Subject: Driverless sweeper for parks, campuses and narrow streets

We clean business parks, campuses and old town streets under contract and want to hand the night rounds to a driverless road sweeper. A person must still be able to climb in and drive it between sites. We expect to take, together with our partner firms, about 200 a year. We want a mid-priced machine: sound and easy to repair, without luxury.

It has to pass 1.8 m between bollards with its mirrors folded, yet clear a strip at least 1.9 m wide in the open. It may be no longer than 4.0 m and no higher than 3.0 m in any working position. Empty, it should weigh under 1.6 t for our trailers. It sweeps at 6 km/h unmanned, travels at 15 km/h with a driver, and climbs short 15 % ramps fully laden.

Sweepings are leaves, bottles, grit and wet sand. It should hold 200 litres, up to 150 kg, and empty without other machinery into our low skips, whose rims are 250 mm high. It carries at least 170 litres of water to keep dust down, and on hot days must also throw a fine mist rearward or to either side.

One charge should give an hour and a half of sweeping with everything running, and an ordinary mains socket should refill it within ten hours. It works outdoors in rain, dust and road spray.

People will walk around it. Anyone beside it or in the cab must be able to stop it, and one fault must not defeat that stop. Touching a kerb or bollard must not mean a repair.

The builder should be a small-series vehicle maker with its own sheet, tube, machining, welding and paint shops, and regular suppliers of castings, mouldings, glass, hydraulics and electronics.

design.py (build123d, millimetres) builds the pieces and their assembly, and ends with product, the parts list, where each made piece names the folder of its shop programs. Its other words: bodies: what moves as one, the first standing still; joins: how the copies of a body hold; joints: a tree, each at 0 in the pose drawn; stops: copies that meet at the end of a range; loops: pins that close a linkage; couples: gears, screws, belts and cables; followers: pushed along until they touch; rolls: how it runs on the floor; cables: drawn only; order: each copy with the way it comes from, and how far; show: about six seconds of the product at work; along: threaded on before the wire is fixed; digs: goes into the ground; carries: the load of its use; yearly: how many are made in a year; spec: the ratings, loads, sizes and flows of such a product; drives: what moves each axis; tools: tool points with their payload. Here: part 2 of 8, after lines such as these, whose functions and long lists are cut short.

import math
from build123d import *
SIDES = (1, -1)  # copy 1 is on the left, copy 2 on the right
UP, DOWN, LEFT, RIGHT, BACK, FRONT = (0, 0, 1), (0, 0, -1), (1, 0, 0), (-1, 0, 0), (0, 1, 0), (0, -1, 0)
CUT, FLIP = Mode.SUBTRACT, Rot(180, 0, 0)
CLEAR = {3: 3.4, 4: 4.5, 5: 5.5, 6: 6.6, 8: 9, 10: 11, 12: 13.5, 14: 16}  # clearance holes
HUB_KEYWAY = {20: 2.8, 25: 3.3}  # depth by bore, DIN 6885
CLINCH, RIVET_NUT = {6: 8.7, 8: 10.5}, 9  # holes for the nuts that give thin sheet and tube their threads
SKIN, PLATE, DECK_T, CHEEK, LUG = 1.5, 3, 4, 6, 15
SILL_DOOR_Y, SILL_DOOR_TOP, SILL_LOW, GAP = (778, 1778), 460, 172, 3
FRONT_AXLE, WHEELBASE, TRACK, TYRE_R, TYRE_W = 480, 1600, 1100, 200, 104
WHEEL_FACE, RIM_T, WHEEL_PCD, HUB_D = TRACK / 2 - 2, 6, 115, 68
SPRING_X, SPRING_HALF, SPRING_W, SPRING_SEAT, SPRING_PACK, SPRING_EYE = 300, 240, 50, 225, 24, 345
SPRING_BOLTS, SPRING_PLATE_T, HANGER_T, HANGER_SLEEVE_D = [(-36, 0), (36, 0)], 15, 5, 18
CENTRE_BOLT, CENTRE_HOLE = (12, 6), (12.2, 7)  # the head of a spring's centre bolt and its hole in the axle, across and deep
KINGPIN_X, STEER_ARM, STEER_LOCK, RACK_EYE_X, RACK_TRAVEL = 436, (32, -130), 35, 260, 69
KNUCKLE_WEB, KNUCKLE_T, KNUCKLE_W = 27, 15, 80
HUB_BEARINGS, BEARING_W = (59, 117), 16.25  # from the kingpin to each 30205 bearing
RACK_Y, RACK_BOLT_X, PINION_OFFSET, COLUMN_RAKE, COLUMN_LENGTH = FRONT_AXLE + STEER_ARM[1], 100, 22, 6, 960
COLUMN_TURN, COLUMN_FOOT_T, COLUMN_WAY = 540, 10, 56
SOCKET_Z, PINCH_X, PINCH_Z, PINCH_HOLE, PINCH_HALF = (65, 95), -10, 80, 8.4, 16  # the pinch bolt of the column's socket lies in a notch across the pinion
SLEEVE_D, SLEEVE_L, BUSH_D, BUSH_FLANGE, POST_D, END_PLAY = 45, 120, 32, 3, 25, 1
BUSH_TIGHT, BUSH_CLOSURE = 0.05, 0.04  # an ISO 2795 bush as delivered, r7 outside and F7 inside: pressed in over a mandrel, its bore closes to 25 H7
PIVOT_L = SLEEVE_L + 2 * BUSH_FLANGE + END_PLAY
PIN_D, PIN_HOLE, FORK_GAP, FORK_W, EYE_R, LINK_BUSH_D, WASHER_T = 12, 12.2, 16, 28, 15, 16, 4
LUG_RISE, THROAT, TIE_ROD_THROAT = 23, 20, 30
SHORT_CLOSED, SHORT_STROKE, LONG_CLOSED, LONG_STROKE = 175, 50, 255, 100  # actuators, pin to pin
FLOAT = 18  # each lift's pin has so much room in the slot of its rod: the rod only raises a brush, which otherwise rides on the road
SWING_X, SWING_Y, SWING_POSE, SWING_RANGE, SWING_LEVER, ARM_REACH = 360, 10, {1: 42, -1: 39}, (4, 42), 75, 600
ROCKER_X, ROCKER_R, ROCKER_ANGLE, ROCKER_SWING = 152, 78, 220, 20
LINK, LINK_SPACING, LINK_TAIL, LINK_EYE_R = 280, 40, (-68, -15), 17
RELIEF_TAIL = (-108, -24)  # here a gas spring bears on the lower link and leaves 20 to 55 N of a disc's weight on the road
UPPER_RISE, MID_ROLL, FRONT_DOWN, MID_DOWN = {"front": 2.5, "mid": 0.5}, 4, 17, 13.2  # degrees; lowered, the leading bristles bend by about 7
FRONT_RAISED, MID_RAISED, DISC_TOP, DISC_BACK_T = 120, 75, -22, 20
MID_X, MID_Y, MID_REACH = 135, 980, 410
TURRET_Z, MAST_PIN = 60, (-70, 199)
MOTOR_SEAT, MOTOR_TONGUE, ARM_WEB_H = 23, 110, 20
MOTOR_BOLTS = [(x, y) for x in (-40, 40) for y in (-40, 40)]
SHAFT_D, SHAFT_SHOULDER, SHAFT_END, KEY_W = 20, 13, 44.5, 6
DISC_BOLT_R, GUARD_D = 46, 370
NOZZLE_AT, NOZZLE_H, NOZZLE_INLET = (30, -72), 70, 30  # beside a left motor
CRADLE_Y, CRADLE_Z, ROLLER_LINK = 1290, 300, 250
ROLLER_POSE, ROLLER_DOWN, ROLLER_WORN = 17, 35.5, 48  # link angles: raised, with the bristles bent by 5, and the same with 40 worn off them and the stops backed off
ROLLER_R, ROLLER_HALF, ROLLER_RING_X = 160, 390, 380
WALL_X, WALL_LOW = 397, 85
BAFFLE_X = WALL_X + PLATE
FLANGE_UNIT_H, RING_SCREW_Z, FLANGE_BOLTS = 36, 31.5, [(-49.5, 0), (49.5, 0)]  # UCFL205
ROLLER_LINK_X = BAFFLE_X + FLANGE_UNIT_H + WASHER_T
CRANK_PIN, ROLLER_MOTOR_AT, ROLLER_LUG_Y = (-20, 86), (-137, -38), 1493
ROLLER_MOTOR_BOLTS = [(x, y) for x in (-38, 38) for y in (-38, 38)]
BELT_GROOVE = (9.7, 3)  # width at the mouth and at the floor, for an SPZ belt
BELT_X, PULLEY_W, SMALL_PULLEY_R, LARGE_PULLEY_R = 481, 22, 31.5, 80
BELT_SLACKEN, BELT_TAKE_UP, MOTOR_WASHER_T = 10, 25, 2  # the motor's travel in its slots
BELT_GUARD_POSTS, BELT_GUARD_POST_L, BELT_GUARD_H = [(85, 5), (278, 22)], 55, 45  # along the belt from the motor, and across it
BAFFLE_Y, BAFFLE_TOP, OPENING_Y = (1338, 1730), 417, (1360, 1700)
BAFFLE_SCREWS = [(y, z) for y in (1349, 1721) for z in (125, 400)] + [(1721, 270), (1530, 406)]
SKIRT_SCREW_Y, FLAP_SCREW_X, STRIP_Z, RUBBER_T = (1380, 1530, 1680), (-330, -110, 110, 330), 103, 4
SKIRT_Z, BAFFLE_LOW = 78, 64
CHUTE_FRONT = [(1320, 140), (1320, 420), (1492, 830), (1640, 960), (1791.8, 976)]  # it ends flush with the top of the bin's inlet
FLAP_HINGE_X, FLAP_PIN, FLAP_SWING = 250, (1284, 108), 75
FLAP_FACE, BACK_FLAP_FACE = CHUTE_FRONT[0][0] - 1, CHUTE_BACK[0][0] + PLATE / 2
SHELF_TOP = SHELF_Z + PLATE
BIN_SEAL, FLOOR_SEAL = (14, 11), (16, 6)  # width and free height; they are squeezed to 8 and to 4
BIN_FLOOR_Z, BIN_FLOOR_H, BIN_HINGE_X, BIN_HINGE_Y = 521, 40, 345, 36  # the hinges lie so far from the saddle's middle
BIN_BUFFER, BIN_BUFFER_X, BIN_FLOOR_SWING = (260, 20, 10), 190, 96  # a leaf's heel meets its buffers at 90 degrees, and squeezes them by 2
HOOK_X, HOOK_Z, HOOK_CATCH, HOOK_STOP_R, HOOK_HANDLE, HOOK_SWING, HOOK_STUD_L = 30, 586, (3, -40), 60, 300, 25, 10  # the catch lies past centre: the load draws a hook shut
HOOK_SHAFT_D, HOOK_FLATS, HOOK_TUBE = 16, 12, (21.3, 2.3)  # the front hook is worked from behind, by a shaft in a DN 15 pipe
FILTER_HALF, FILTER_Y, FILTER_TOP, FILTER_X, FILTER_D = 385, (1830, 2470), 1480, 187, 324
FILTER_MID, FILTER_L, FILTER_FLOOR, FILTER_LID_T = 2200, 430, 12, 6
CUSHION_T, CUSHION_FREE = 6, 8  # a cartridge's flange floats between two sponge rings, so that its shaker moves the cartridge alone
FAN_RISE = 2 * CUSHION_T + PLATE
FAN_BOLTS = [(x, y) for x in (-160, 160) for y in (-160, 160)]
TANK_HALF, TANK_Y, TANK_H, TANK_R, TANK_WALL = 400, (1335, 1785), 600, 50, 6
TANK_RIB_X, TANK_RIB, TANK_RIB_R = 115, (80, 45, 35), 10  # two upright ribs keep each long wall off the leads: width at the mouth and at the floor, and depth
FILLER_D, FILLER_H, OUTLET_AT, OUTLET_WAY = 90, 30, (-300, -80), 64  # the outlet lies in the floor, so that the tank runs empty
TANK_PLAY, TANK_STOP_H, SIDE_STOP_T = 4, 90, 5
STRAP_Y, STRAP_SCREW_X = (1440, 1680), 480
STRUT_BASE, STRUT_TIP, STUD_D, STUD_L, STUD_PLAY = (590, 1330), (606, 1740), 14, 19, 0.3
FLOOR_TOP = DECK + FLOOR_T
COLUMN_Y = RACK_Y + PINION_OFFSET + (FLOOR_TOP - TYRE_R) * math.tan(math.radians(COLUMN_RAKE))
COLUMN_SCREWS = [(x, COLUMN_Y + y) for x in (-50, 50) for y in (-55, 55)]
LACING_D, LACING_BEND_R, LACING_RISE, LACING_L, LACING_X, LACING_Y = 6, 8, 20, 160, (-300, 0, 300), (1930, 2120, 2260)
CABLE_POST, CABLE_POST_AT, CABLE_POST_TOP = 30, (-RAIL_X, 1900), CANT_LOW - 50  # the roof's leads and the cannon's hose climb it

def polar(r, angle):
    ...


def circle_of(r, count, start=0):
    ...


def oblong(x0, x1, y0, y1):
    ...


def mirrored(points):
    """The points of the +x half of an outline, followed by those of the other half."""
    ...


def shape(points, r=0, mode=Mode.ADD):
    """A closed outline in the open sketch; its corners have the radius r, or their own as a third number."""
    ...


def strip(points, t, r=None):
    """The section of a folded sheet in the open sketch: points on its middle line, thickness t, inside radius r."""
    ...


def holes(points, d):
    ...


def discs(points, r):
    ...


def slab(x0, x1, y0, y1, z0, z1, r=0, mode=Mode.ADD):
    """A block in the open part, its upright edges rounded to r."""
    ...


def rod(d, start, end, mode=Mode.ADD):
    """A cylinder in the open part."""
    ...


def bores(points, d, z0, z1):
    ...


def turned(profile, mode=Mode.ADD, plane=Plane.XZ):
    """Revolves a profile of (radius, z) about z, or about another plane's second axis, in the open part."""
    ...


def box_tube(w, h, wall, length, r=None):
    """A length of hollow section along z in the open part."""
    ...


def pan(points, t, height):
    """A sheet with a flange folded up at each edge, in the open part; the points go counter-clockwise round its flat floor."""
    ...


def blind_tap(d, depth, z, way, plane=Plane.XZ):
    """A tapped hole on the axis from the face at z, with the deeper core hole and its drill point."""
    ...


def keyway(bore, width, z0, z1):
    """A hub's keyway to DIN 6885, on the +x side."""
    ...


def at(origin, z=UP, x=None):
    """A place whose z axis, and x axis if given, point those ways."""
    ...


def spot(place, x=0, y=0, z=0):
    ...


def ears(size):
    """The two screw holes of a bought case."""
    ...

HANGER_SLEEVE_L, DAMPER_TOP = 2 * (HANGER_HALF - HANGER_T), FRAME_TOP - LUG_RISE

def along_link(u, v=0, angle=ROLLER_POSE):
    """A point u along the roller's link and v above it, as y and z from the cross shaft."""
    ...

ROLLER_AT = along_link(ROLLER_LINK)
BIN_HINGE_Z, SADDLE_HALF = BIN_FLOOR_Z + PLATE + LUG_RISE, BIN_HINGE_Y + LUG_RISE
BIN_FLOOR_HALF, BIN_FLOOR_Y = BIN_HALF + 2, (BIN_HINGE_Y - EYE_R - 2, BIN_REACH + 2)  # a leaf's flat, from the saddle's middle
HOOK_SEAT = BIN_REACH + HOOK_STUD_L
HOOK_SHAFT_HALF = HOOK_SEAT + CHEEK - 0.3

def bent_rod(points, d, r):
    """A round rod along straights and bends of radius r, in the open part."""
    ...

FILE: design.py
def make_bin_floor():  # one of its two leaves
    with BuildPart() as part:
        pan(oblong(-BIN_FLOOR_HALF, BIN_FLOOR_HALF, *BIN_FLOOR_Y), PLATE, BIN_FLOOR_H)
    return part.part


def make_floor_seal():  # only the walls' edges press into it
    with BuildPart() as part:
        (width, height), front = FLOOR_SEAL, SADDLE_HALF - 6
        slab(-BIN_FLOOR_HALF, BIN_FLOOR_HALF, front, BIN_FLOOR_Y[1], 0, height)
        slab(width - BIN_FLOOR_HALF, BIN_FLOOR_HALF - width, front + width, BIN_FLOOR_Y[1] - width, 0, height, mode=CUT)
    return part.part


def hook_plate(jaw, handle):
    """A hook, its handle, or both in one. The handle's weight keeps the hook shut; a leaf's stud lifts it by the lower ramp, and the upper one draws the leaf onto its seal."""
    back, seat = HOOK_CATCH[0] + STUD_D / 2 + 1, HOOK_CATCH[1] - STUD_D / 2
    hook = [(-4, seat + 22, 5), (back, seat + 20, 4), (back, seat, 4), (0, seat, 6), (-9, seat - 4.5, 1), (-9, seat - 7, 1), (back, seat - 25, 4), (back + 20, seat - 14, 10)]
    grip = [(back + 20, -42, 10), (HOOK_STOP_R + 20, -42, 10), (HOOK_STOP_R + 40, -12, 20), (HOOK_HANDLE, -12, 12), (HOOK_HANDLE, 16, 12)]
    with BuildPart() as part:
        with BuildSketch(Plane.XZ):
            shape([(-16, 16, 16), (-16, -14, 12), *hook * jaw, *(grip if handle else [(back + 20, -20, 20), (14, 16, 16)])])
            if handle:
                SlotArc(Edge.make_circle(HOOK_STOP_R, start_angle=-HOOK_SWING, end_angle=0), PIN_HOLE, mode=CUT)
        extrude(amount=CHEEK / 2, both=True)
        with BuildSketch(Plane.XZ):
            if jaw and handle:
                Circle(PIN_HOLE / 2)
            else:  # it sits on the hook shaft's flats
                Circle(HOOK_SHAFT_D / 2 + 0.1)
                Rectangle(2 * HOOK_SHAFT_D, HOOK_FLATS + 0.1, mode=Mode.INTERSECT)
        extrude(amount=CHEEK / 2, both=True, mode=CUT)
    return part.part


def make_bin_hook():
    return hook_plate(jaw=True, handle=True)


def make_front_hook():
    return hook_plate(jaw=True, handle=False)


def make_hook_lever():
    return hook_plate(jaw=False, handle=True)


def make_hook_shaft():
    with BuildPart() as part:
        r = HOOK_SHAFT_D / 2
        rod(HOOK_SHAFT_D, (-HOOK_SHAFT_HALF, 0, 0), (HOOK_SHAFT_HALF, 0, 0))
        for s in SIDES:
            for v in SIDES:
                slab(*sorted((s * HOOK_SEAT, s * HOOK_SHAFT_HALF)), -r, r, *sorted((v * HOOK_FLATS / 2, v * HOOK_SHAFT_D)), mode=CUT)
            blind_tap(8, 20, s * HOOK_SHAFT_HALF, -s, Plane.YX)
    return part.part


def make_hook_tube():  # packed with grease
    with BuildPart() as part:
        (d, wall), half = HOOK_TUBE, HOOK_SEAT - END_PLAY / 2
        turned(oblong(d / 2 - wall, d / 2, -half, half))
    return part.part


def stud(shoulder, eye):
    """A weld stud with a shoulder, a seat for an eye of that width and a clip's groove."""
    with BuildPart() as part:
        root, r, groove = STUD_D / 2, PIN_D / 2 - 0.03, shoulder + eye + STUD_PLAY
        tip = [(CLIP_GROOVE / 2, groove), (CLIP_GROOVE / 2, groove + CLIP_T + 0.05), (r, groove + CLIP_T + 0.05), (r, groove + 3.4), (r - 0.8, groove + 4.2), (0, groove + 4.2)]
        turned([(0, 0), (root - 0.5, 0), (root, 0.5), (root, shoulder), (r, shoulder), (r, groove), *tip])
    return part.part


def make_hook_stud():
    return stud(HOOK_STUD_L, CHEEK)


def make_bin_buffer():  # a falling leaf's heel strikes it
    with BuildPart() as part:
        length, width, t = BIN_BUFFER
        slab(-length / 2, length / 2, -width / 2, width / 2, 0, t, 3)
    return part.part


def make_filter_wall():
    with BuildPart() as part:
        with BuildSketch():
            strip(mirrored([(FILTER_HALF - SKIN / 2, 0), (FILTER_HALF - SKIN / 2, (FILTER_Y[1] - FILTER_Y[0] - SKIN) / 2)]), SKIN)
        extrude(amount=FILTER_TOP - SHELF_TOP)
    return part.part


LACING_BAR = [(-LACING_L / 2, 0, 0), (-LACING_L / 2, 0, LACING_RISE), (LACING_L / 2, 0, LACING_RISE), (LACING_L / 2, 0, 0)]


def make_lacing_bar():
    with BuildPart() as part:
        bent_rod(LACING_BAR, LACING_D, LACING_BEND_R)
    return part.part


def make_cable_post():
    with BuildPart() as part:
        box_tube(CABLE_POST, CABLE_POST, 2, CABLE_POST_TOP - SHELF_TOP)
    return part.part


SHAKER = (90, 70, 75)


def make_filter_lid():
    with BuildPart() as part:
        with BuildSketch():
            shape(oblong(-FILTER_HALF - 4, FILTER_HALF + 4, FILTER_Y[0] - 4, FILTER_Y[1] + 4), 6)
            holes([(s * FILTER_X, FILTER_MID) for s in SIDES], FILTER_D + 4)
            holes([(s * FILTER_X + x, FILTER_MID + y) for s in SIDES for x, y in FAN_BOLTS], 6)
        extrude(amount=FILTER_LID_T)
    return part.part


def make_filter():
    with BuildPart() as part:
        with BuildSketch(Plane.XY.offset(-FILTER_L)):
            shape([polar(FILTER_D / 2 - 30 * (k % 2), 5 * k) for k in range(72)])
        extrude(amount=FILTER_L)
        slab(-180, 180, -180, 180, 0, PLATE, 15)
        bores([(0, 0)], 210, FILTER_FLOOR - FILTER_L, PLATE)
        bores(ears(SHAKER), 6, 2 - FILTER_L, FILTER_FLOOR - FILTER_L)
        bores(FAN_BOLTS, 13, 0, PLATE)
    return part.part


def make_filter_cushion():
    with BuildPart() as part:
        turned(oblong(FILTER_D / 2 + 3, FILTER_D / 2 + 17, 0, CUSHION_FREE))
    return part.part


def make_fan_spacer():
    with BuildPart() as part:
        turned(oblong(3.2, 5, 0, FAN_RISE))
    return part.part


def make_fan_case():
    with BuildPart() as part:
        slab(-180, 180, -180, 180, 0, 3, 15)
        turned([(0, 3), (150, 3), (150, 110, 12), (60, 110), (60, 240, 8), (0, 240)])
        slab(40, 150, 0, 215, 20, 105)
        slab(44, 146, 0, 213, 24, 101, mode=CUT)
        for x in range(45, 145, 10):  # guard at the outlet
            slab(x, x + 8, 213, 215, 24, 101, mode=CUT)
        turned([(0, 0), (85, 0), (85, 8), (146, 8), (146, 104), (8.05, 104), (8.05, 200), (0, 200)], CUT)
        bores(FAN_BOLTS, CLEAR[6], 0, 3)
    return part.part


def make_fan_wheel():
    with BuildPart() as part:
        turned([(0, 94), (120, 94), (120, 98), (14, 98), (14, 103.8), (8, 103.8), (8, 199.8), (0, 199.8)])
        with PolarLocations(98, 10), Locations(Pos(0, 0, 54) * Rot(0, 0, 35)):
            Box(46, 2, 80)
    return part.part


def make_tank():
    with BuildPart() as part:
        add(tank_body(0))
        add(tank_body(TANK_WALL), mode=CUT)
        bores([(0, 0)], 50, TANK_H, TANK_H + FILLER_H)
        bores([OUTLET_AT], 33.5, 0, TANK_WALL)
    return part.part


def tank_body(wall):
    """The tank's outside, or the room within that wall."""
    with BuildPart(mode=Mode.PRIVATE) as part:
        with Locations((0, 0, TANK_H / 2)):
            Box(2 * (TANK_HALF - wall), TANK_Y[1] - TANK_Y[0] - 2 * wall, TANK_H - 2 * wall)
        fillet(part.edges(), TANK_R - wall)
        (mouth, floor, depth), side = TANK_RIB, (TANK_Y[1] - TANK_Y[0]) / 2
        with BuildSketch() as ribs:
            section = mirrored([(floor / 2, side - depth, TANK_RIB_R), (mouth - floor / 2, side + depth)])
            for s in SIDES:
                for middle in (-TANK_RIB_X, TANK_RIB_X):
                    shape([(middle + s * x, s * y, *r) for x, y, *r in section])
            if wall:
                offset(amount=wall)
        extrude(ribs.sketch, TANK_H, dir=UP, mode=CUT)
        fillet(part.edges(Select.NEW), TANK_RIB_R - wall)
        neck, top = FILLER_D / 2 - wall, TANK_H + FILLER_H - wall
        roof = TANK_H - wall
        turned([(0, TANK_H - 20), (neck + 20, TANK_H - 20), (neck + 20, roof), (neck, roof, 6 + wall), (neck, top, 9 - wall), (0, top)])
    return part.part


def make_tank_cap():
    with BuildPart() as part:
        turned([(0, -12), (24, -12), (26, -7.5), (25.3, -7), (25.3, 0), (42, 0), (42, 16, 4), (0, 16)])
    return part.part


def make_tank_outlet():
    with BuildPart() as part:
        turned([(5, -12), (16, -12), (17.75, -7.5), (17.05, -7), (17.05, 0), (24, 0), (24, 12), (9, 12), (9, 40), (5, 40)])
    return part.part


def make_tank_stop():
    with BuildPart() as part:
        with BuildSketch(Plane.YZ):
            wall = (TANK_Y[1] - TANK_Y[0] + PLATE) / 2 + TANK_PLAY
            strip([(wall - 30, PLATE / 2), (wall, PLATE / 2), (wall, TANK_STOP_H)], PLATE)
        extrude(amount=250, both=True)
    return part.part


def make_tank_side_stop():
    with BuildPart() as part:
        with BuildSketch(Plane.XZ):
            wall = TANK_HALF + TANK_PLAY + SIDE_STOP_T / 2
            strip([(wall + 45, SIDE_STOP_T / 2), (wall, SIDE_STOP_T / 2), (wall, TANK_STOP_H)], SIDE_STOP_T)
        extrude(amount=95, both=True)
    return part.part


def make_tank_pad():  # takes up the moulding's tolerance
    with BuildPart() as part:
        slab(-27, 27, -15, 15, 0, TANK_PLAY + 1, 3)
    return part.part


def make_tank_strap():
    with BuildPart() as part:
        with BuildSketch(Plane.XZ):
            strip(mirrored([(STRAP_SCREW_X + 15, 1), (TANK_HALF + TANK_PLAY + 1, 1), (TANK_HALF + TANK_PLAY + 1, TANK_H + 1)]), 2)
        extrude(amount=20, both=True)
        bores([(s * STRAP_SCREW_X, 0) for s in SIDES], CLEAR[6], 0, 2)
    return part.part


# ---------------------------------------------------------------- Roller

def make_baffle():
    with BuildPart() as part:
        with BuildSketch(Plane.YZ):
            shape(oblong(*BAFFLE_Y, BAFFLE_LOW, BAFFLE_TOP), 6)
            with BuildLine() as swing:
                CenterArc((CRADLE_Y, CRADLE_Z), ROLLER_LINK, -ROLLER_WORN, ROLLER_WORN - ROLLER_POSE)
            SlotArc(swing.edge(), 38, mode=CUT)
            holes(BAFFLE_SCREWS, CLEAR[6])
            holes([(y, SKIRT_Z) for y in SKIRT_SCREW_Y], CLINCH[6])
        extrude(amount=PLATE / 2, both=True)
    return part.part


def make_stop_block():
    with BuildPart() as part:
        with BuildSketch():
            reach = ROLLER_LINK_X + LUG / 2 - BAFFLE_X - PLATE
            shape([(-reach, -15), (15, -15, 8), (15, 15, 8), (-reach, 15)])
            holes([(0, 0)], 10)
        extrude(amount=LUG)
    return part.part


def make_skirt():
    with BuildPart() as part:
        with BuildSketch(Plane.YZ):
            shape(oblong(FLAP_FACE, BAFFLE_Y[1] + 10, 6, SKIRT_Z + 14), 3)
            holes([(y, SKIRT_Z) for y in SKIRT_SCREW_Y], CLEAR[6])
        extrude(amount=RUBBER_T / 2, both=True)
    return part.part


def make_skirt_strip():
    with BuildPart() as part:
        with BuildSketch(Plane.YZ):
            shape(oblong(*BAFFLE_Y, SKIRT_Z - 12, SKIRT_Z + 12), 3)
            holes([(y, SKIRT_Z) for y in SKIRT_SCREW_Y], CLEAR[6])
        extrude(amount=PLATE / 2, both=True)
    return part.part


def make_flap():
    with BuildPart() as part:
        with BuildSketch(Plane.XZ):
            shape(oblong(-WALL_X + 3, WALL_X - 3, 6, STRIP_Z + 14), 3)
            holes([(x, STRIP_Z) for x in FLAP_SCREW_X], CLEAR[6])
        extrude(amount=RUBBER_T)
    return part.part


def make_flap_strip():
    with BuildPart() as part:
        with BuildSketch(Plane.XZ):
            shape(oblong(-WALL_X + 5, WALL_X - 5, STRIP_Z - 12, STRIP_Z + 12), 3)
            holes([(x, STRIP_Z) for x in FLAP_SCREW_X], CLEAR[6])
        extrude(amount=PLATE)
    return part.part


def make_flap_bar():
    with BuildPart() as part:
        with BuildSketch(Plane.XZ):
            shape(oblong(-WALL_X + 3, WALL_X - 3, STRIP_Z - 15, CHUTE_FRONT[0][1] - GAP), 3)
            holes([(x, STRIP_Z) for x in FLAP_SCREW_X], CLINCH[6])
        extrude(amount=PLATE)
    return part.part


def make_flap_lever():
    with BuildPart() as part:
        with BuildSketch(Plane.YZ):
            (y, z), low = FLAP_PIN, STRIP_Z + 16
            shape([(y - EYE_R, z - EYE_R, 12), (y + 12, z - EYE_R, 12), (FLAP_FACE - 9, low, 2), (FLAP_FACE, low), (FLAP_FACE, CHUTE_FRONT[0][1] - GAP), (y - EYE_R, z + 12, 12)])
            holes([FLAP_PIN], PIN_HOLE)
        extrude(amount=LUG / 2, both=True)
    return part.part


CROSS_SHAFT_HALF, KEYED_BORE = ROLLER_LINK_X + LUG, 25.03  # the end washers seat on the shaft, and leave its bearings unstrained
ROLLER_SHAFT_X = (-BELT_X - PULLEY_W / 2 + 0.5, ROLLER_LINK_X + LUG + 5)
KEY_L, ROLLER_KEY_L, KEY_SEAT, KEY_RUN_OUT = 14, 28, 8.5, 10  # keys 8 x 7 to DIN 6885, and their seats' floor from the axis
CROSS_KEY_X = [s * (ROLLER_LINK_X + LUG / 2) for s in SIDES]
ROLLER_KEY_X = [-BELT_X + 6, -ROLLER_RING_X + 15]


def key_seats(places, length, run_out=0):
    with BuildSketch(Plane.XY.offset(KEY_SEAT)) as seats:
        with Locations(*[(x + math.copysign(run_out / 2, x), 0) for x in places]):
            SlotOverall(length + run_out, 8)
    extrude(seats.sketch, 5, mode=CUT)


def make_cross_shaft():
    with BuildPart() as part:
        rod(POST_D, (-CROSS_SHAFT_HALF, 0, 0), (CROSS_SHAFT_HALF, 0, 0))
        key_seats(CROSS_KEY_X, KEY_L, KEY_RUN_OUT)
        for s in SIDES:
            blind_tap(8, 20, s * CROSS_SHAFT_HALF, -s, Plane.YX)
    return part.part


def make_roller_shaft():
    with BuildPart() as part:
        rod(POST_D, (ROLLER_SHAFT_X[0], 0, 0), (ROLLER_SHAFT_X[1], 0, 0))
        key_seats(ROLLER_KEY_X, ROLLER_KEY_L)
        blind_tap(8, 20, ROLLER_SHAFT_X[0], 1, Plane.YX)
    return part.part


def make_key(length):
    with BuildPart() as part:
        with BuildSketch():
            SlotOverall(length, 8)
        extrude(amount=7)
    return part.part


def roller_link_sketch():
    shape([along_link(-30, -30), along_link(ROLLER_LINK + 68, -30), along_link(ROLLER_LINK + 68, 30), along_link(-30, 30)], 20)


def roller_link_holes():
    holes([(0, 0)], KEYED_BORE)
    shape(oblong(-4, 4, 0, POST_D / 2 + HUB_KEYWAY[POST_D]), mode=CUT)
    holes([ROLLER_AT], 30)
    holes([along_link(ROLLER_LINK + u) for u, _ in FLANGE_BOLTS], 14)


def make_crank_link():
    with BuildPart() as part:
        with BuildSketch(Plane.YZ):
            roller_link_sketch()
            y, z = CRANK_PIN
            shape([(-10, -20), (-10, 20), (y - 17, 45, 10), (y - 17, z - EYE_R, 3), (y + EYE_R, z - EYE_R, 14), (y + EYE_R, z + EYE_R, 14), (y - 45, z + EYE_R, 25), (y - 45, 10, 20)])
            roller_link_holes()
            holes([CRANK_PIN], PIN_HOLE)
        extrude(amount=LUG / 2, both=True)
    return part.part


BELT_SPAN = Vector(*ROLLER_AT) - Vector(*ROLLER_MOTOR_AT)
BELT_LEAN = math.degrees(math.atan2(BELT_SPAN.Y, BELT_SPAN.X))


def make_motor_link():
    with BuildPart() as part:
        with BuildSketch(Plane.YZ):
            roller_link_sketch()
            y, z = ROLLER_MOTOR_AT
            front = y - BELT_TAKE_UP - 58
            shape([(front, z - 56), (y + BELT_SLACKEN + 56, z - 56), (5, -25), (5, 28), (front, z + 56)], 18)
            roller_link_holes()
            with Locations((y + (BELT_SLACKEN - BELT_TAKE_UP) / 2, z)):  # the slots set the belt's tension
                SlotCenterToCenter(BELT_SLACKEN + BELT_TAKE_UP, 32, mode=CUT)
                with Locations(*ROLLER_MOTOR_BOLTS):
                    SlotCenterToCenter(BELT_SLACKEN + BELT_TAKE_UP, CLEAR[10], mode=CUT)
            with Locations(Pos(y, z) * Rot(0, 0, BELT_LEAN)):
                holes(BELT_GUARD_POSTS, 6)
        extrude(amount=LUG / 2, both=True)
    return part.part


def make_flange_housing():  # UCFL205
    with BuildPart() as part:
        with BuildSketch():
            shape([(-76, 0, 12), (0, -40, 34), (76, 0, 12), (0, 40, 34)])
            discs(FLANGE_BOLTS, 15)
            holes(FLANGE_BOLTS, CLEAR[14])
        extrude(amount=13)
        turned([(0, 0), (34, 0), (32, 27), (0, 27)])
        turned([(0, 0), (17.05, 0), (17.05, 9.9), (21.05, 9.9), (21.05, 22.1), (17.05, 22.1), (17.05, 27), (0, 27)], CUT)
    return part.part


def make_flange_ring():
    with BuildPart() as part:
        turned([(POST_D / 2, 2), (17, 2), (17, 10), (21, 10), (21, 22), (17, 22), (17, FLANGE_UNIT_H), (POST_D / 2, FLANGE_UNIT_H)])
        rod(6, (0, 10, RING_SCREW_Z), (0, 18, RING_SCREW_Z), CUT)
    return part.part


def make_roller():
    with BuildPart() as part:
        with BuildSketch():
            Circle(60)
            with PolarLocations(108, 12):
                Trapezoid(22, 2 * (ROLLER_R - 108.4), 86, rotation=90)
        extrude(amount=ROLLER_HALF, both=True)
        for z0, z1 in ((-ROLLER_HALF, -ROLLER_RING_X), (-ROLLER_RING_X + 30, ROLLER_RING_X - 30), (ROLLER_RING_X, ROLLER_HALF)):
            bores([(0, 0)], 100, z0, z1)
        bores([(0, 0)], POST_D + 0.1, -ROLLER_HALF, ROLLER_HALF)
        keyway(POST_D, 8, -ROLLER_RING_X, ROLLER_RING_X)
    return part.part


SPACER_L = ROLLER_LINK_X - FLANGE_UNIT_H - ROLLER_RING_X


def make_roller_spacer():
    with BuildPart() as part:
        turned([(13.1, 0), (15.5, 0), (16, 0.5), (16, SPACER_L - 0.5), (15.5, SPACER_L), (13.1, SPACER_L), (12.6, SPACER_L - 0.5), (12.6, 0.5)])
    return part.part


def output_shaft(shoulder, end):
    """A motor's 20 mm shaft with its key and tapped end, pointing down from the flange at z = 0, in the open part."""
    turned([(0, 30), (12.5, 30), (12.5, 10), (16, 10), (16, 4), (12.5, 4), (12.5, -shoulder), (SHAFT_D / 2, -shoulder), (SHAFT_D / 2, -end + 0.5), (SHAFT_D / 2 - 0.5, -end), (0, -end)])
    slab(6, SHAFT_D / 2 + 2.5, -KEY_W / 2, KEY_W / 2, -end + 2, -shoulder - 2)
    bores([(0, 0)], 8, -end, -end + 20)


def shaft_room():
    turned([(0, 30.1), (12.55, 30.1), (12.55, 10.1), (16.05, 10.1), (16.05, 3.9), (12.55, 3.9), (12.55, 0), (0, 0)], CUT)


def make_roller_motor():
    with BuildPart() as part:
        slab(-52, 52, -52, 52, 0, 18, 12)
        turned([(0, 18), (62, 18), (62, 185), (52, 185), (52, 205, 6), (0, 205)])
        shaft_room()
        bores(ROLLER_MOTOR_BOLTS, 10, 0, 22)
    return part.part


def make_roller_motor_shaft():
    with BuildPart() as part:
        shoulder = BELT_X - PULLEY_W / 2 - ROLLER_LINK_X
        output_shaft(shoulder, shoulder + PULLEY_W - 0.5)
    return part.part


def vee_rim(r):
    """The rim of a pulley of pitch radius r for an SPZ belt."""
    outer, half, mouth, floor = r + 2, PULLEY_W / 2, BELT_GROOVE[0] / 2, BELT_GROOVE[1] / 2
    return [(outer - 1, -half), (outer, -half + 1), (outer, -mouth), (r - 9, -floor), (r - 9, floor), (outer, mouth), (outer, half - 1), (outer - 1, half)]


def make_motor_pulley():
    with BuildPart() as part:
        bore, half = SHAFT_D / 2 + 0.01, PULLEY_W / 2
        turned([(bore, -half + 0.5), (bore + 0.5, -half), *vee_rim(SMALL_PULLEY_R), (bore + 0.5, half), (bore, half - 0.5)])
        keyway(SHAFT_D, KEY_W, -half, half)
    return part.part


def make_roller_pulley():
    with BuildPart() as part:
        bore, half, back = POST_D / 2 + 0.01, PULLEY_W / 2, ROLLER_LINK_X + LUG + 2 - BELT_X
        turned([(bore, back + 0.5), (bore + 0.5, back), (24, back), (25, back + 1), (25, -half), *vee_rim(LARGE_PULLEY_R), (bore + 0.5, half), (bore, half - 0.5)])
        keyway(POST_D, 8, back, half)
    return part.part


def make_belt():
    with BuildPart() as part:
        lean = math.degrees(math.asin((LARGE_PULLEY_R - SMALL_PULLEY_R) / BELT_SPAN.length))
        a, b = Vector(*polar(SMALL_PULLEY_R, 90 + lean)), Vector(BELT_SPAN.length, 0) + Vector(*polar(LARGE_PULLEY_R, 90 + lean))
        with BuildLine() as loop:
            Line(a, b)
            ThreePointArc(b, (BELT_SPAN.length + LARGE_PULLEY_R, 0), (b.X, -b.Y))
            Line((b.X, -b.Y), (a.X, -a.Y))
            ThreePointArc((a.X, -a.Y), (-SMALL_PULLEY_R, 0), a)
        with BuildSketch(Plane(a, x_dir=a, z_dir=b - a)):
            shape([(2, -4.83), (2, 4.83), (-6, 2.39), (-6, -2.39)])
        sweep(path=loop.line)
    return part.part


def make_belt_guard():
    with BuildPart() as part:
        small, large, span = SMALL_PULLEY_R + 8.5, LARGE_PULLEY_R + 6, BELT_SPAN.length
        lower = [(-BELT_TAKE_UP - small, -small), (span + 30, -large - 4), (span + large, -36)]
        pan(lower + [(x, -y) for x, y in reversed(lower)], SKIN, BELT_GUARD_H)
        bores(BELT_GUARD_POSTS, CLEAR[6], 0, SKIN)
    return part.part


def hexagon_spacer(d, across, length, stud_l, depth):
    with BuildPart() as part:
        with BuildSketch():
            RegularPolygon(across / 2, 6, major_radius=False)
        extrude(amount=length)
        rod(d, (0, 0, 0), (0, 0, -stud_l))
        bores([(0, 0)], d, length - depth, length)
    return part.part


def make_guard_spacer():
    return hexagon_spacer(6, 13, BELT_GUARD_POST_L, 12, 12)


# ---------------------------------------------------------------- Axles and steering

BEAM_HALF, BEAM_W, WELD_BEVEL = KINGPIN_X - 13, 40, 5
WHEEL_BOLTS = circle_of(WHEEL_PCD / 2, 5)
HUB_FACE = WHEEL_FACE - KINGPIN_X
KNUCKLE_HALF = PIVOT_L / 2 + KNUCKLE_T
SPINDLE_NUT = HUB_BEARINGS[1] + BEARING_W


def centre_hole(s):
    """Locates an axle on its spring's centre bolt."""
    bores([(s * SPRING_X, 0)], CENTRE_HOLE[0], SPRING_SEAT - TYRE_R - CENTRE_HOLE[1], SPRING_SEAT - TYRE_R)


def make_axle_beam():
    with BuildPart() as part:
        r, half = SLEEVE_D / 2, SPRING_SEAT - TYRE_R
        Box(2 * BEAM_HALF, BEAM_W, 2 * half)
        for s in SIDES:
            with Locations((s * KINGPIN_X, 0)):
                Cylinder(r, 2 * half, mode=CUT)
            with Locations(*(at((s * KINGPIN_X, 0, v * (half - WELD_BEVEL / 2)), (0, 0, v), (s, 0, 0)) for v in SIDES)):
                Cone(r, r + WELD_BEVEL, WELD_BEVEL, mode=CUT)
            bores([(s * SPRING_X + x, y) for x, y in SPRING_BOLTS], 10, half, -half)
            centre_hole(s)
            rod(10, (s * RACK_BOLT_X, -BEAM_W / 2, 0), (s * RACK_BOLT_X, BEAM_W / 2, 0), CUT)
    return part.part


def make_knuckle():  # the web; it reaches past its lugs for a fillet weld on each side of them
    with BuildPart() as part:
        with BuildSketch(Plane.YZ.offset(KNUCKLE_WEB)):
            RectangleRounded(KNUCKLE_W, 2 * (KNUCKLE_HALF + 8), 6)
            holes([(0, 0)], POST_D + 0.2)
        extrude(amount=KNUCKLE_T)
    return part.part


def make_knuckle_lug():  # both are reamed in line after welding
    with BuildPart() as part:
        with BuildSketch():
            shape([(KNUCKLE_WEB, -KNUCKLE_W / 2), (KNUCKLE_WEB, KNUCKLE_W / 2), (-28, 24, 18), (-28, -24, 18)])
            holes([(0, 0)], POST_D)
        extrude(amount=KNUCKLE_T / 2, both=True)
    return part.part


def make_steering_arm():
    with BuildPart() as part:
        with BuildSketch():
            x, y = STEER_ARM
            inside, outside, edge = KNUCKLE_WEB - 0.3, KNUCKLE_WEB + KNUCKLE_T + 0.3, -KNUCKLE_W / 2  # it straddles the knuckle's web
            shape([(outside, -22), (outside, edge), (inside, edge), (inside, -22), (x - EYE_R, -22, 3), (x - EYE_R, y - EYE_R, 14), (x + EYE_R, y - EYE_R, 14), (outside + 6, -22, 2)])
            holes([STEER_ARM], PIN_HOLE)
        extrude(amount=LUG / 2, both=True)
    return part.part


def make_spindle():
    with BuildPart() as part:
        seat, end, web = POST_D / 2, SPINDLE_NUT + 25, KNUCKLE_WEB + KNUCKLE_T
        thread = [(seat - 0.5, SPINDLE_NUT - 1), (8.8, SPINDLE_NUT - 1), (8.8, SPINDLE_NUT + 2), (10, SPINDLE_NUT + 2), (10, end - 1.2), (8.8, end)]  # M20 x 1.5
        turned([(0, KNUCKLE_WEB), (seat - 1, KNUCKLE_WEB), (seat, KNUCKLE_WEB + 1), (seat, web), (17.5, web), (17.5, HUB_BEARINGS[0] - 1), (16.5, HUB_BEARINGS[0]), (seat, HUB_BEARINGS[0]), (seat, SPINDLE_NUT - 1.5), *thread, (0, end)])
    return part.part


def make_kingpin():
    with BuildPart() as part:
        r, low = POST_D / 2 - 0.02, -2 * KNUCKLE_HALF + 0.3
        turned([(0, low), (r - 1, low), (r, low + 1), (r, 0), (16, 0), (16, 5), (15, 6), (0, 6)])
        blind_tap(8, 20, low, 1)
    return part.part


def make_front_hub():
    with BuildPart() as part:
        inner, outer, r = HUB_BEARINGS[0] - 9, SPINDLE_NUT + 7, HUB_D / 2
        outside = [(r - 1, inner), (r, inner + 1), (r, HUB_FACE - 12), (71.5, HUB_FACE - 12), (72.5, HUB_FACE - 11), (72.5, HUB_FACE - 1), (71.5, HUB_FACE), (r, HUB_FACE), (r, outer - 1), (r - 1, outer)]
        inside = [(26.5, outer), (26, outer - 0.5), (26, HUB_BEARINGS[1]), (23, HUB_BEARINGS[1]), (23, HUB_BEARINGS[0] + BEARING_W), (26, HUB_BEARINGS[0] + BEARING_W), (26, inner + 0.5), (26.5, inner)]
        turned(outside + inside)
        bores(WHEEL_BOLTS, 12, HUB_FACE - 12, HUB_FACE)
    return part.part


def make_bearing_cone():  # 30205, with its rollers
    with BuildPart() as part:
        turned([(12.5, 0), (18, 0), (18, 1.5), (23.4, 1.5), (20.4, 15), (12.5, 15)])
    return part.part


def make_bearing_cup():
    with BuildPart() as part:
        turned([(23.06, 3.25), (26.025, 3.25), (26.025, BEARING_W), (20.17, BEARING_W)])
    return part.part

def make_hub_seal():
    with BuildPart() as part:
        turned([(17.5, 0), (26.15, 0), (26.15, 7), (24, 7), (24, 2), (19.5, 2), (19.5, 6), (17.5, 6)])
    return part.part


def make_hub_cap():
    with BuildPart() as part:
        turned([(24, -5), (25.5, -5), (26.2, -4), (26.2, 0), (28, 0), (28, 1.5), (26, 1.5), (26, 21, 8), (0, 21), (0, 19), (24, 19, 6)])
    return part.part


def make_rim():  # split rim 3.00D-8
    with BuildPart() as part:
        mid, half = TRACK / 2 - WHEEL_FACE, 40
        outside = [(HUB_D / 2 + 0.1, 0), (88, 0), (97, mid - 12), (97, mid - half - 4, 5), (124, mid - half - 7, 2), (124, mid - half), (101.5, mid - half)]
        inside = [(101.5, mid + half), (124, mid + half), (124, mid + half + 7, 2), (97, mid + half + 4, 5), (97, mid + 14), (88, RIM_T), (HUB_D / 2 + 0.1, RIM_T)]
        turned(outside + inside)
        bores(WHEEL_BOLTS, CLEAR[12], 0, RIM_T)
        for x, y in circle_of(80, 8, 22.5):  # the bolts that hold its halves together
            rod(13, (x, y, -5), (x, y, RIM_T + 6))
    return part.part


def make_tyre():
    with BuildPart() as part:
        half = TYRE_W / 2
        wall = [(101.5, 40), (124, 40), (130, half - 3), (150, half, 40), (168, half), (168, half - 2), (172, half - 2), (172, half), (TYRE_R, half - 4, 14)]
        tread = [(TYRE_R, 24), (TYRE_R - 6, 23), (TYRE_R - 6, 19), (TYRE_R, 18), (TYRE_R, 3), (TYRE_R - 6, 2)]
        turned([(p[0], p[1], *p[2:]) for p in wall + tread] + [(p[0], -p[1], *p[2:]) for p in reversed(wall + tread)])
    return part.part


def make_drive_axle():
    with BuildPart() as part:
        rod(48, (-490, 0, 0), (490, 0, 0))
        rod(190, (-60, 0, 0), (60, 0, 0))  # differential
        rod(90, (-110, 0, 0), (110, 0, 0))
        with BuildSketch(Plane.YZ):
            SlotCenterPoint((75, 15), (150, 30), 160)  # two helical stages
        extrude(amount=45, both=True)
        rod(170, (-45, 150, 30), (-230, 150, 30))  # motor
        rod(130, (-230, 150, 30), (-262, 150, 30))  # parking brake and encoder
        slab(-180, -100, 115, 185, 100, 135, 6)  # terminal box
        slab(-410, -380, -45, 0, 0, 24, 3)  # union for the left brake's hose
        for s in SIDES:
            slab(s * SPRING_X - 50, s * SPRING_X + 50, -30, 30, -10, SPRING_SEAT - TYRE_R, 5)
            bores([(s * SPRING_X + x, y) for x, y in SPRING_BOLTS], 10, 2, SPRING_SEAT - TYRE_R)
            centre_hole(s)
            rod(176, (s * 486, 0, 0), (s * 494.8, 0, 0))  # brake back plate
            rod(30.1, (s * 379.8, 0, 0), (s * 495, 0, 0), CUT)
    return part.part


def make_half_shaft():
    with BuildPart() as part:
        turned([(0, 380 - WHEEL_FACE), (15, 380 - WHEEL_FACE), (15, 495 - WHEEL_FACE), (85, 495 - WHEEL_FACE), (85, -12, 5), (72, -12), (72, 0), (HUB_D / 2, 0), (HUB_D / 2, 24, 3), (20, 24), (20, 38, 5), (0, 38)])
        bores(WHEEL_BOLTS, 12, -20, 0)
    return part.part


def make_leaf_spring():  # four leaves on a centre bolt; a bushed eye in front, a hooked slipper end behind
    with BuildPart() as part:
        with BuildSketch(Plane.YZ):
            rise, end = SPRING_EYE - SPRING_SEAT, SPRING_HALF
            seat = rise - HANGER_SLEEVE_D / 2
            top = [(-end, seat), (-150, 52, 300), (-60, SPRING_PACK, 80), (60, SPRING_PACK, 80), (150, 54, 200), (end - 20, seat, 20)]
            hook = [(end + 32, seat, 9), (end + 32, seat + 19, 9), (end - 12, seat + 19), (end - 12, seat + 25), (end + 38, seat + 25, 15), (end + 38, seat - 6, 15)]
            rear = [(end - 18, seat - 6, 14), (190, 78), (194, 73), (152, 42), (155, 37), (105, 18), (107, 12), (60, 0, 80)]
            front = [(-60, 0, 80), (-107, 12), (-105, 18), (-155, 36), (-152, 41), (-194, 68), (-191, 73), (-end, rise - 16)]
            shape(top + hook + rear + front)
            discs([(-end, rise)], 17)
            holes([(-end, rise)], HANGER_SLEEVE_D)
        extrude(amount=SPRING_W / 2, both=True)
        rod(CENTRE_BOLT[0], (0, 0, -CENTRE_BOLT[1]), (0, 0, 0))
        rod(15, (0, 0, SPRING_PACK), (0, 0, SPRING_PACK + 10))  # its nut
    return part.part


def make_spring_plate():
    with BuildPart() as part:
        with BuildSketch():
            RectangleRounded(114, 50, 8)
            holes(SPRING_BOLTS, CLEAR[10])
            holes([(0, 0)], FORK_GAP)
        extrude(amount=SPRING_PLATE_T)
    return part.part


DAMPER_Z = SPRING_SEAT + SPRING_PACK + SPRING_PLATE_T


def make_damper():  # the rubber bushes are drawn as one with its eyes
    with BuildPart() as part:
        top = DAMPER_TOP - DAMPER_Z - LUG_RISE
        turned([(0, 12), (7, 12), (7, 20), (19, 24), (19, 100), (22, 100), (22, top - 28), (7, top - 24), (7, top - 12), (0, top - 12)])
        for z in (0, top):
            rod(32, (0, -LUG / 2, z), (0, LUG / 2, z))
            rod(PIN_D + 0.05, (0, -LUG / 2, z), (0, LUG / 2, z), CUT)
    return part.part


PINION = Pos(0, PINION_OFFSET, 0) * Rot(-COLUMN_RAKE, 0, 0)


def make_rack_housing():
    with BuildPart() as part:
        rod(40, (-125, 0, 0), (125, 0, 0))
        reach = -STEER_ARM[1] - BEAM_W / 2
        for s in SIDES:
            for k in range(5):  # boots
                rod(46 - 10 * (k % 2), (s * (125 + 8 * k), 0, 0), (s * (133 + 8 * k), 0, 0))
            slab(s * 70 - 8, s * 70 + 8, 0, reach, -16, 16)
        slab(-RACK_BOLT_X - 16, RACK_BOLT_X + 16, reach - 10, reach, -16, 16)
        for s in SIDES:
            rod(CLEAR[10], (s * RACK_BOLT_X, reach - 10, 0), (s * RACK_BOLT_X, reach, 0), CUT)
        rod(44, spot(PINION, z=-28), spot(PINION, z=55))
        rod(20.1, spot(PINION, z=-20.1), spot(PINION, z=55), CUT)
        rod(22.1, (-170, 0, 0), (170, 0, 0), CUT)
    return part.part


def make_rack():
    with BuildPart() as part:
        rod(22, (-RACK_EYE_X + 20, 0, 0), (RACK_EYE_X - 20, 0, 0))
        for s in SIDES:
            slab(s * (RACK_EYE_X - 6) - 19, s * (RACK_EYE_X - 6) + 19, -12, 12, -LUG / 2, LUG / 2, 11)
        bores([(s * RACK_EYE_X, 0) for s in SIDES], PIN_HOLE, -LUG, LUG)
    return part.part


def pinch_hole():
    rod(PINCH_HOLE, (PINCH_X, -PINCH_HALF, PINCH_Z), (PINCH_X, PINCH_HALF, PINCH_Z), CUT)


def make_pinion():
    with BuildPart() as part:
        turned([(0, -20), (10, -20), (10, 60), (8, 60), (8, SOCKET_Z[1] - 1), (7, SOCKET_Z[1]), (0, SOCKET_Z[1])])
        slab(6, 9, -9, 9, *SOCKET_Z, mode=CUT)
        pinch_hole()
    return part.part


TIE_ROD_L = KINGPIN_X + STEER_ARM[0] - RACK_EYE_X


def fork(z, sense, throat=THROAT, slot=0):
    """A fork for a pin along x at height z, its root toward sense, in the open part; in a slot the pin can move away from the root."""
    tip, root = z - (12 + slot) * sense, z + (throat + 4) * sense
    with BuildSketch(Plane.YZ) as side:
        shape([(-12, tip, 11.9), (12, tip, 11.9), (12, root), (-12, root)])
        with Locations((0, z - slot / 2 * sense)):
            if slot:
                SlotCenterToCenter(slot, PIN_D + 0.05, rotation=90, mode=CUT)
            else:
                Circle((PIN_D + 0.05) / 2, mode=CUT)
    extrude(side.sketch, FORK_W / 2, both=True)
    slab(-FORK_GAP / 2, FORK_GAP / 2, -13, 13, *sorted((tip - sense, z + throat * sense)), mode=CUT)


def make_tie_rod():
    with BuildPart() as part:
        fork(0, 1, TIE_ROD_THROAT)
        fork(TIE_ROD_L, -1, TIE_ROD_THROAT)
        rod(16, (0, 0, TIE_ROD_THROAT + 4), (0, 0, TIE_ROD_L - TIE_ROD_THROAT - 4))
    return part.part


COLUMN = Pos(0, RACK_Y, TYRE_R) * PINION


def make_column():
    with BuildPart() as part:
        foot = COLUMN.inverse() * Pos(0, COLUMN_Y, FLOOR_TOP)
        turned([(0, foot.position.Z + 4), (32, foot.position.Z + 4), (32, 520), (52, 520), (52, 590, 8), (28, 590), (28, 790), (48, 820, 10), (48, 915, 10), (0, 915)])
        rod(76, (-45, -55, 555), (135, -55, 555))  # motor and worm
        rod(14, (0, 0, 880), (150, 0, 895))  # direction lever
        with BuildSketch(Plane(foot)):
            RectangleRounded(132, 140, 12)
            holes([(x, y - COLUMN_Y) for x, y in COLUMN_SCREWS], CLEAR[8])
        extrude(amount=COLUMN_FOOT_T)
        turned([(0, 200), (10.05, 200), (10.05, 539.9), (30, 539.9), (30, 570.1), (10.05, 570.1), (10.05, 920), (0, 920)], CUT)
    return part.part


def make_column_shaft():  # its two universal joints and the spline between them follow the axle; they are drawn stiff
    joint = lambda z: [(10, z), (18, z + 6), (18, z + 29), (10, z + 35)]
    with BuildPart() as part:
        turned([(0, SOCKET_Z[0]), (13, SOCKET_Z[0]), (13, 112), (10, 115), *joint(120), (13, 160), (13, 245), *joint(250), (10, 540), (29.9, 540), (29.9, 570), (10, 570), (10, COLUMN_LENGTH - 25), (8, COLUMN_LENGTH - 25), (8, COLUMN_LENGTH), (0, COLUMN_LENGTH)])
        slab(2 * PINCH_X, 0, -PINCH_HALF, PINCH_HALF, *SOCKET_Z, 2)  # the clamp's ears
        with BuildSketch(Plane.XY.offset(SOCKET_Z[0])):
            Circle(8)
            shape(oblong(6, 9, -9, 9), mode=CUT)
        extrude(amount=SOCKET_Z[1] - SOCKET_Z[0] + 10, mode=CUT)
        slab(2 * PINCH_X, 0, -1, 1, SOCKET_Z[0], SOCKET_Z[1] + 10, mode=CUT)  # its slit
        pinch_hole()
        slab(6, 9, -9, 9, COLUMN_LENGTH - 25, COLUMN_LENGTH, mode=CUT)
        bores([(0, 0)], 8, COLUMN_LENGTH - 20, COLUMN_LENGTH)
    return part.part


def make_steering_wheel():
    with BuildPart() as part:
        with Locations((0, 0, 70)):
            Torus(165, 14)
        turned([(0, 0), (30, 0), (38, 25.5), (0, 25.5)])
        with PolarLocations(0, 3, 90):
            rod(16, (24, 0, 13), (165, 0, 70))
        with BuildSketch():
            Circle(8)
            shape(oblong(6, 9, -9, 9), mode=CUT)
        extrude(amount=26, mode=CUT)
    return part.part


# ---------------------------------------------------------------- Pivots and actuators

def make_pivot_bush():
    with BuildPart() as part:
        bore, seat = (POST_D + BUSH_CLOSURE) / 2, (BUSH_D + BUSH_TIGHT) / 2
        turned([(bore, BUSH_FLANGE), (21, BUSH_FLANGE), (21, 0), (seat, 0), (seat, -24), (BUSH_D / 2 - 0.5, -25), (bore, -25)])
    return part.part


def make_link_bush():
    with BuildPart() as part:
        turned(oblong(PIN_D / 2, LINK_BUSH_D / 2 + 0.025, -LUG / 2, LUG / 2))
    return part.part


CLIP_Z, CLIP_T, CLIP_GROOVE = -FORK_W / 2 - 0.8, 1.1, 9


def make_pin():
    with BuildPart() as part:
        r, head, groove = PIN_D / 2 - 0.03, FORK_W / 2, CLIP_Z - CLIP_T - 0.05
        turned([(0, groove - 3), (r - 0.8, groove - 3), (r, groove - 2.2), (r, groove), (CLIP_GROOVE / 2, groove), (CLIP_GROOVE / 2, CLIP_Z), (r, CLIP_Z), (r, head), (9, head), (9, head + 2.5), (8.5, head + 3), (0, head + 3)])
    return part.part


def make_end_washer():
    with BuildPart() as part:
        with BuildSketch():
            Circle(18)
            holes([(0, 0)], CLEAR[8])
        extrude(amount=WASHER_T)
    return part.part


def actuator_case(closed):
    with BuildPart() as part:
        fork(0, 1)
        slab(-19, 58, -20, 20, 24, 50, 18)  # gearbox
        rod(28, (0, 0, 50), (0, 0, closed - 30))
        rod(38, (38, 0, 50), (38, 0, 125))  # motor
        bores([(0, 0)], 20.1, 52, closed)
    return part.part


def actuator_rod(closed, slot=0):
    with BuildPart() as part:
        fork(0, -1, slot=slot)
        rod(20, (0, 0, -24), (0, 0, 52 - closed))
    return part.part


def make_short_actuator():
    return actuator_case(SHORT_CLOSED)


def make_short_rod():
    return actuator_rod(SHORT_CLOSED, FLOAT)


def make_long_actuator():
    return actuator_case(LONG_CLOSED)


def make_long_rod():
    return actuator_rod(LONG_CLOSED)


def spring_tube(d, rod_d, length):
    with BuildPart() as part:
        fork(0, 1)
        rod(d, (0, 0, THROAT + 4), (0, 0, length))
        bores([(0, 0)], rod_d + 0.1, THROAT + 10, length)
    return part.part


def spring_rod(d, length):
    with BuildPart() as part:
        fork(0, -1)
        rod(d, (0, 0, -THROAT - 4), (0, 0, -length))
    return part.part


def make_relief_tube():  # fully out when its disc is raised, so that the disc can't bounce higher
    return spring_tube(18, 8, 140)


def make_relief_rod():
    return spring_rod(8, 130)


def make_spring_link():
    return spring_tube(36, 14, 280)


def make_spring_link_rod():
    return spring_rod(14, 330)


# ---------------------------------------------------------------- Disc brushes

ROCKER_PINS = {"pivot": (0, 0), "spring": (-ROCKER_R, 0), "actuator": polar(ROCKER_R, ROCKER_ANGLE)}


def make_rocker():
    with BuildPart() as part:
        with BuildSketch():
            pins = list(ROCKER_PINS.values())
            for a, b in zip(pins, pins[1:]):
                SlotCenterPoint((Vector(a) + Vector(b)) / 2, b, 24)
            discs(pins, LINK_EYE_R)
            holes(pins, PIN_HOLE)
        extrude(amount=LUG / 2, both=True)
    return part.part


def make_turret():
    with BuildPart() as part:
        with BuildSketch():
            horn = [(26, 22, 8), (EYE_R, 32, 8), (EYE_R, SWING_LEVER + 6, 6), (-8, SWING_LEVER + 6, 6), (-EYE_R, 24, 8)]
            lever = [(-10, -32, 8), (-EYE_R, -SWING_LEVER - EYE_R, 14), (EYE_R, -SWING_LEVER - EYE_R, 14), (EYE_R, -32, 8), (26, -22, 8)]
            shape([*horn, (-48, 24, 12), (-48, -20, 8), *lever])
            holes([(0, 0)], POST_D)
            holes([(0, -SWING_LEVER)], PIN_HOLE)
        extrude(amount=LUG / 2, both=True)
    return part.part


def make_arm_post():
    with BuildPart() as part:
        r, top = POST_D / 2 - 0.02, LUG + PIVOT_L
        turned([(0, 2), (r - 1, 2), (r, 3), (r, top - 1), (r - 1, top), (0, top)])
        blind_tap(8, 20, top, -1)
    return part.part


def make_turret_cheek():
    with BuildPart() as part:
        with BuildSketch(Plane.XZ):
            shape([(-22, -20, 15), (22, -20, 15), (24, TURRET_Z), (-44, TURRET_Z)])
            holes([(0, 0), (0, LINK_SPACING)], PIN_HOLE)
        extrude(amount=CHEEK / 2, both=True)
    return part.part


def make_mast():
    with BuildPart() as part:
        with BuildSketch(Plane.XZ):
            x, z = RELIEF_TAIL[0], MAST_PIN[1]
            shape([(-46, TURRET_Z + LUG), (-28, TURRET_Z + LUG), (-28, z + EYE_R, 20), (x - EYE_R, z + EYE_R, 14), (x - EYE_R, z - EYE_R, 14), (-46, z - EYE_R, 4)])
            holes([MAST_PIN, (x, z)], PIN_HOLE)
        extrude(amount=LUG / 2, both=True)
    return part.part


def link_sketch():
    shape(oblong(0, LINK, -11, 11))
    discs([(0, 0), (LINK, 0)], LINK_EYE_R)


def make_upper_link():
    with BuildPart() as part:
        with BuildSketch(Plane.XZ):
            link_sketch()
            holes([(0, 0), (LINK, 0)], LINK_BUSH_D)
        extrude(amount=LUG / 2, both=True)
    return part.part


def make_lower_link():
    with BuildPart() as part:
        with BuildSketch(Plane.XZ):
            link_sketch()
            SlotCenterPoint(Vector(RELIEF_TAIL) / 2, RELIEF_TAIL, 2 * EYE_R)
            holes([(0, 0), (LINK, 0)], LINK_BUSH_D)
            holes([LINK_TAIL, RELIEF_TAIL], PIN_HOLE)
        extrude(amount=LUG / 2, both=True)
    return part.part


UPPER_TIP = {kind: (polar(LINK, rise)[0], LINK_SPACING + polar(LINK, rise)[1]) for kind, rise in UPPER_RISE.items()}
ROLL_SLOPE = math.tan(math.radians(MID_ROLL))


def carrier(reach, tip, seat=MOTOR_SEAT):
    with BuildPart() as part:
        with BuildSketch(Plane.XZ):
            head = [(LINK + 20, seat), (LINK + 20, -18, 15), (LINK - 20, -18, 15), (LINK - 20, tip[1] + 18, 15), (LINK + 20, tip[1] + 18, 10)]
            shape([*head, (LINK + 45, MOTOR_SEAT + 24), (reach - 56, MOTOR_SEAT + 24, 6), (reach - 56, seat)])
            holes([(LINK, 0), tip], PIN_HOLE)
        extrude(amount=CHEEK / 2, both=True)
    return part.part


def make_front_carrier():
    return carrier(ARM_REACH, UPPER_TIP["front"])


def make_mid_carrier():
    return carrier(MID_REACH, UPPER_TIP["mid"], MOTOR_SEAT - ROLL_SLOPE * FORK_GAP / 2)


def make_mid_rear_carrier():
    return carrier(MID_REACH, UPPER_TIP["mid"], MOTOR_SEAT + ROLL_SLOPE * FORK_W / 2)


def make_arm_web():  # joins a front arm's two carriers into one bar
    with BuildPart() as part:
        with Locations(((LINK + ARM_REACH) / 2 - 8, 0, 0)):
            Box(ARM_REACH - LINK - 100, FORK_GAP, ARM_WEB_H)
    return part.part


def make_motor_plate():
    with BuildPart() as part:
        with BuildSketch():
            x, y = NOZZLE_AT
            shape([(55, y - 14), (55, 55), (-55, 55), (-MOTOR_TONGUE, 22), (-MOTOR_TONGUE, -22), (-55, -55), (x - 30, -55), (x - 14, y - 14)], 8)
            holes([(0, 0)], 32)
            holes(MOTOR_BOLTS, CLEAR[8])
            holes([NOZZLE_AT], 6)
        extrude(amount=CHEEK / 2, both=True)
    return part.part


def make_guard():
    with BuildPart() as part:
        with BuildSketch():
            Circle(GUARD_D / 2)
            holes([(0, 0)], 48)
            holes(MOTOR_BOLTS, CLEAR[8])
        extrude(amount=-PLATE)
    return part.part


def make_disc_motor():
    with BuildPart() as part:
        slab(-52, 52, -52, 52, 0, 50, 8)
        turned([(0, 50), (46, 50), (46, 58), (45, 58), (45, 178), (46, 178), (46, 192, 4), (0, 192)])
        rod(14, (-40, 0, 184), (-56, 0, 184))  # gland
        shaft_room()
        bores(MOTOR_BOLTS, 8, 0, 18)
    return part.part


def make_motor_shaft():
    with BuildPart() as part:
        output_shaft(SHAFT_SHOULDER, SHAFT_END)
    return part.part


HUB_L = MOTOR_SEAT - SHAFT_SHOULDER - DISC_TOP
DISC_BOLTS = circle_of(DISC_BOLT_R, 3, 60)
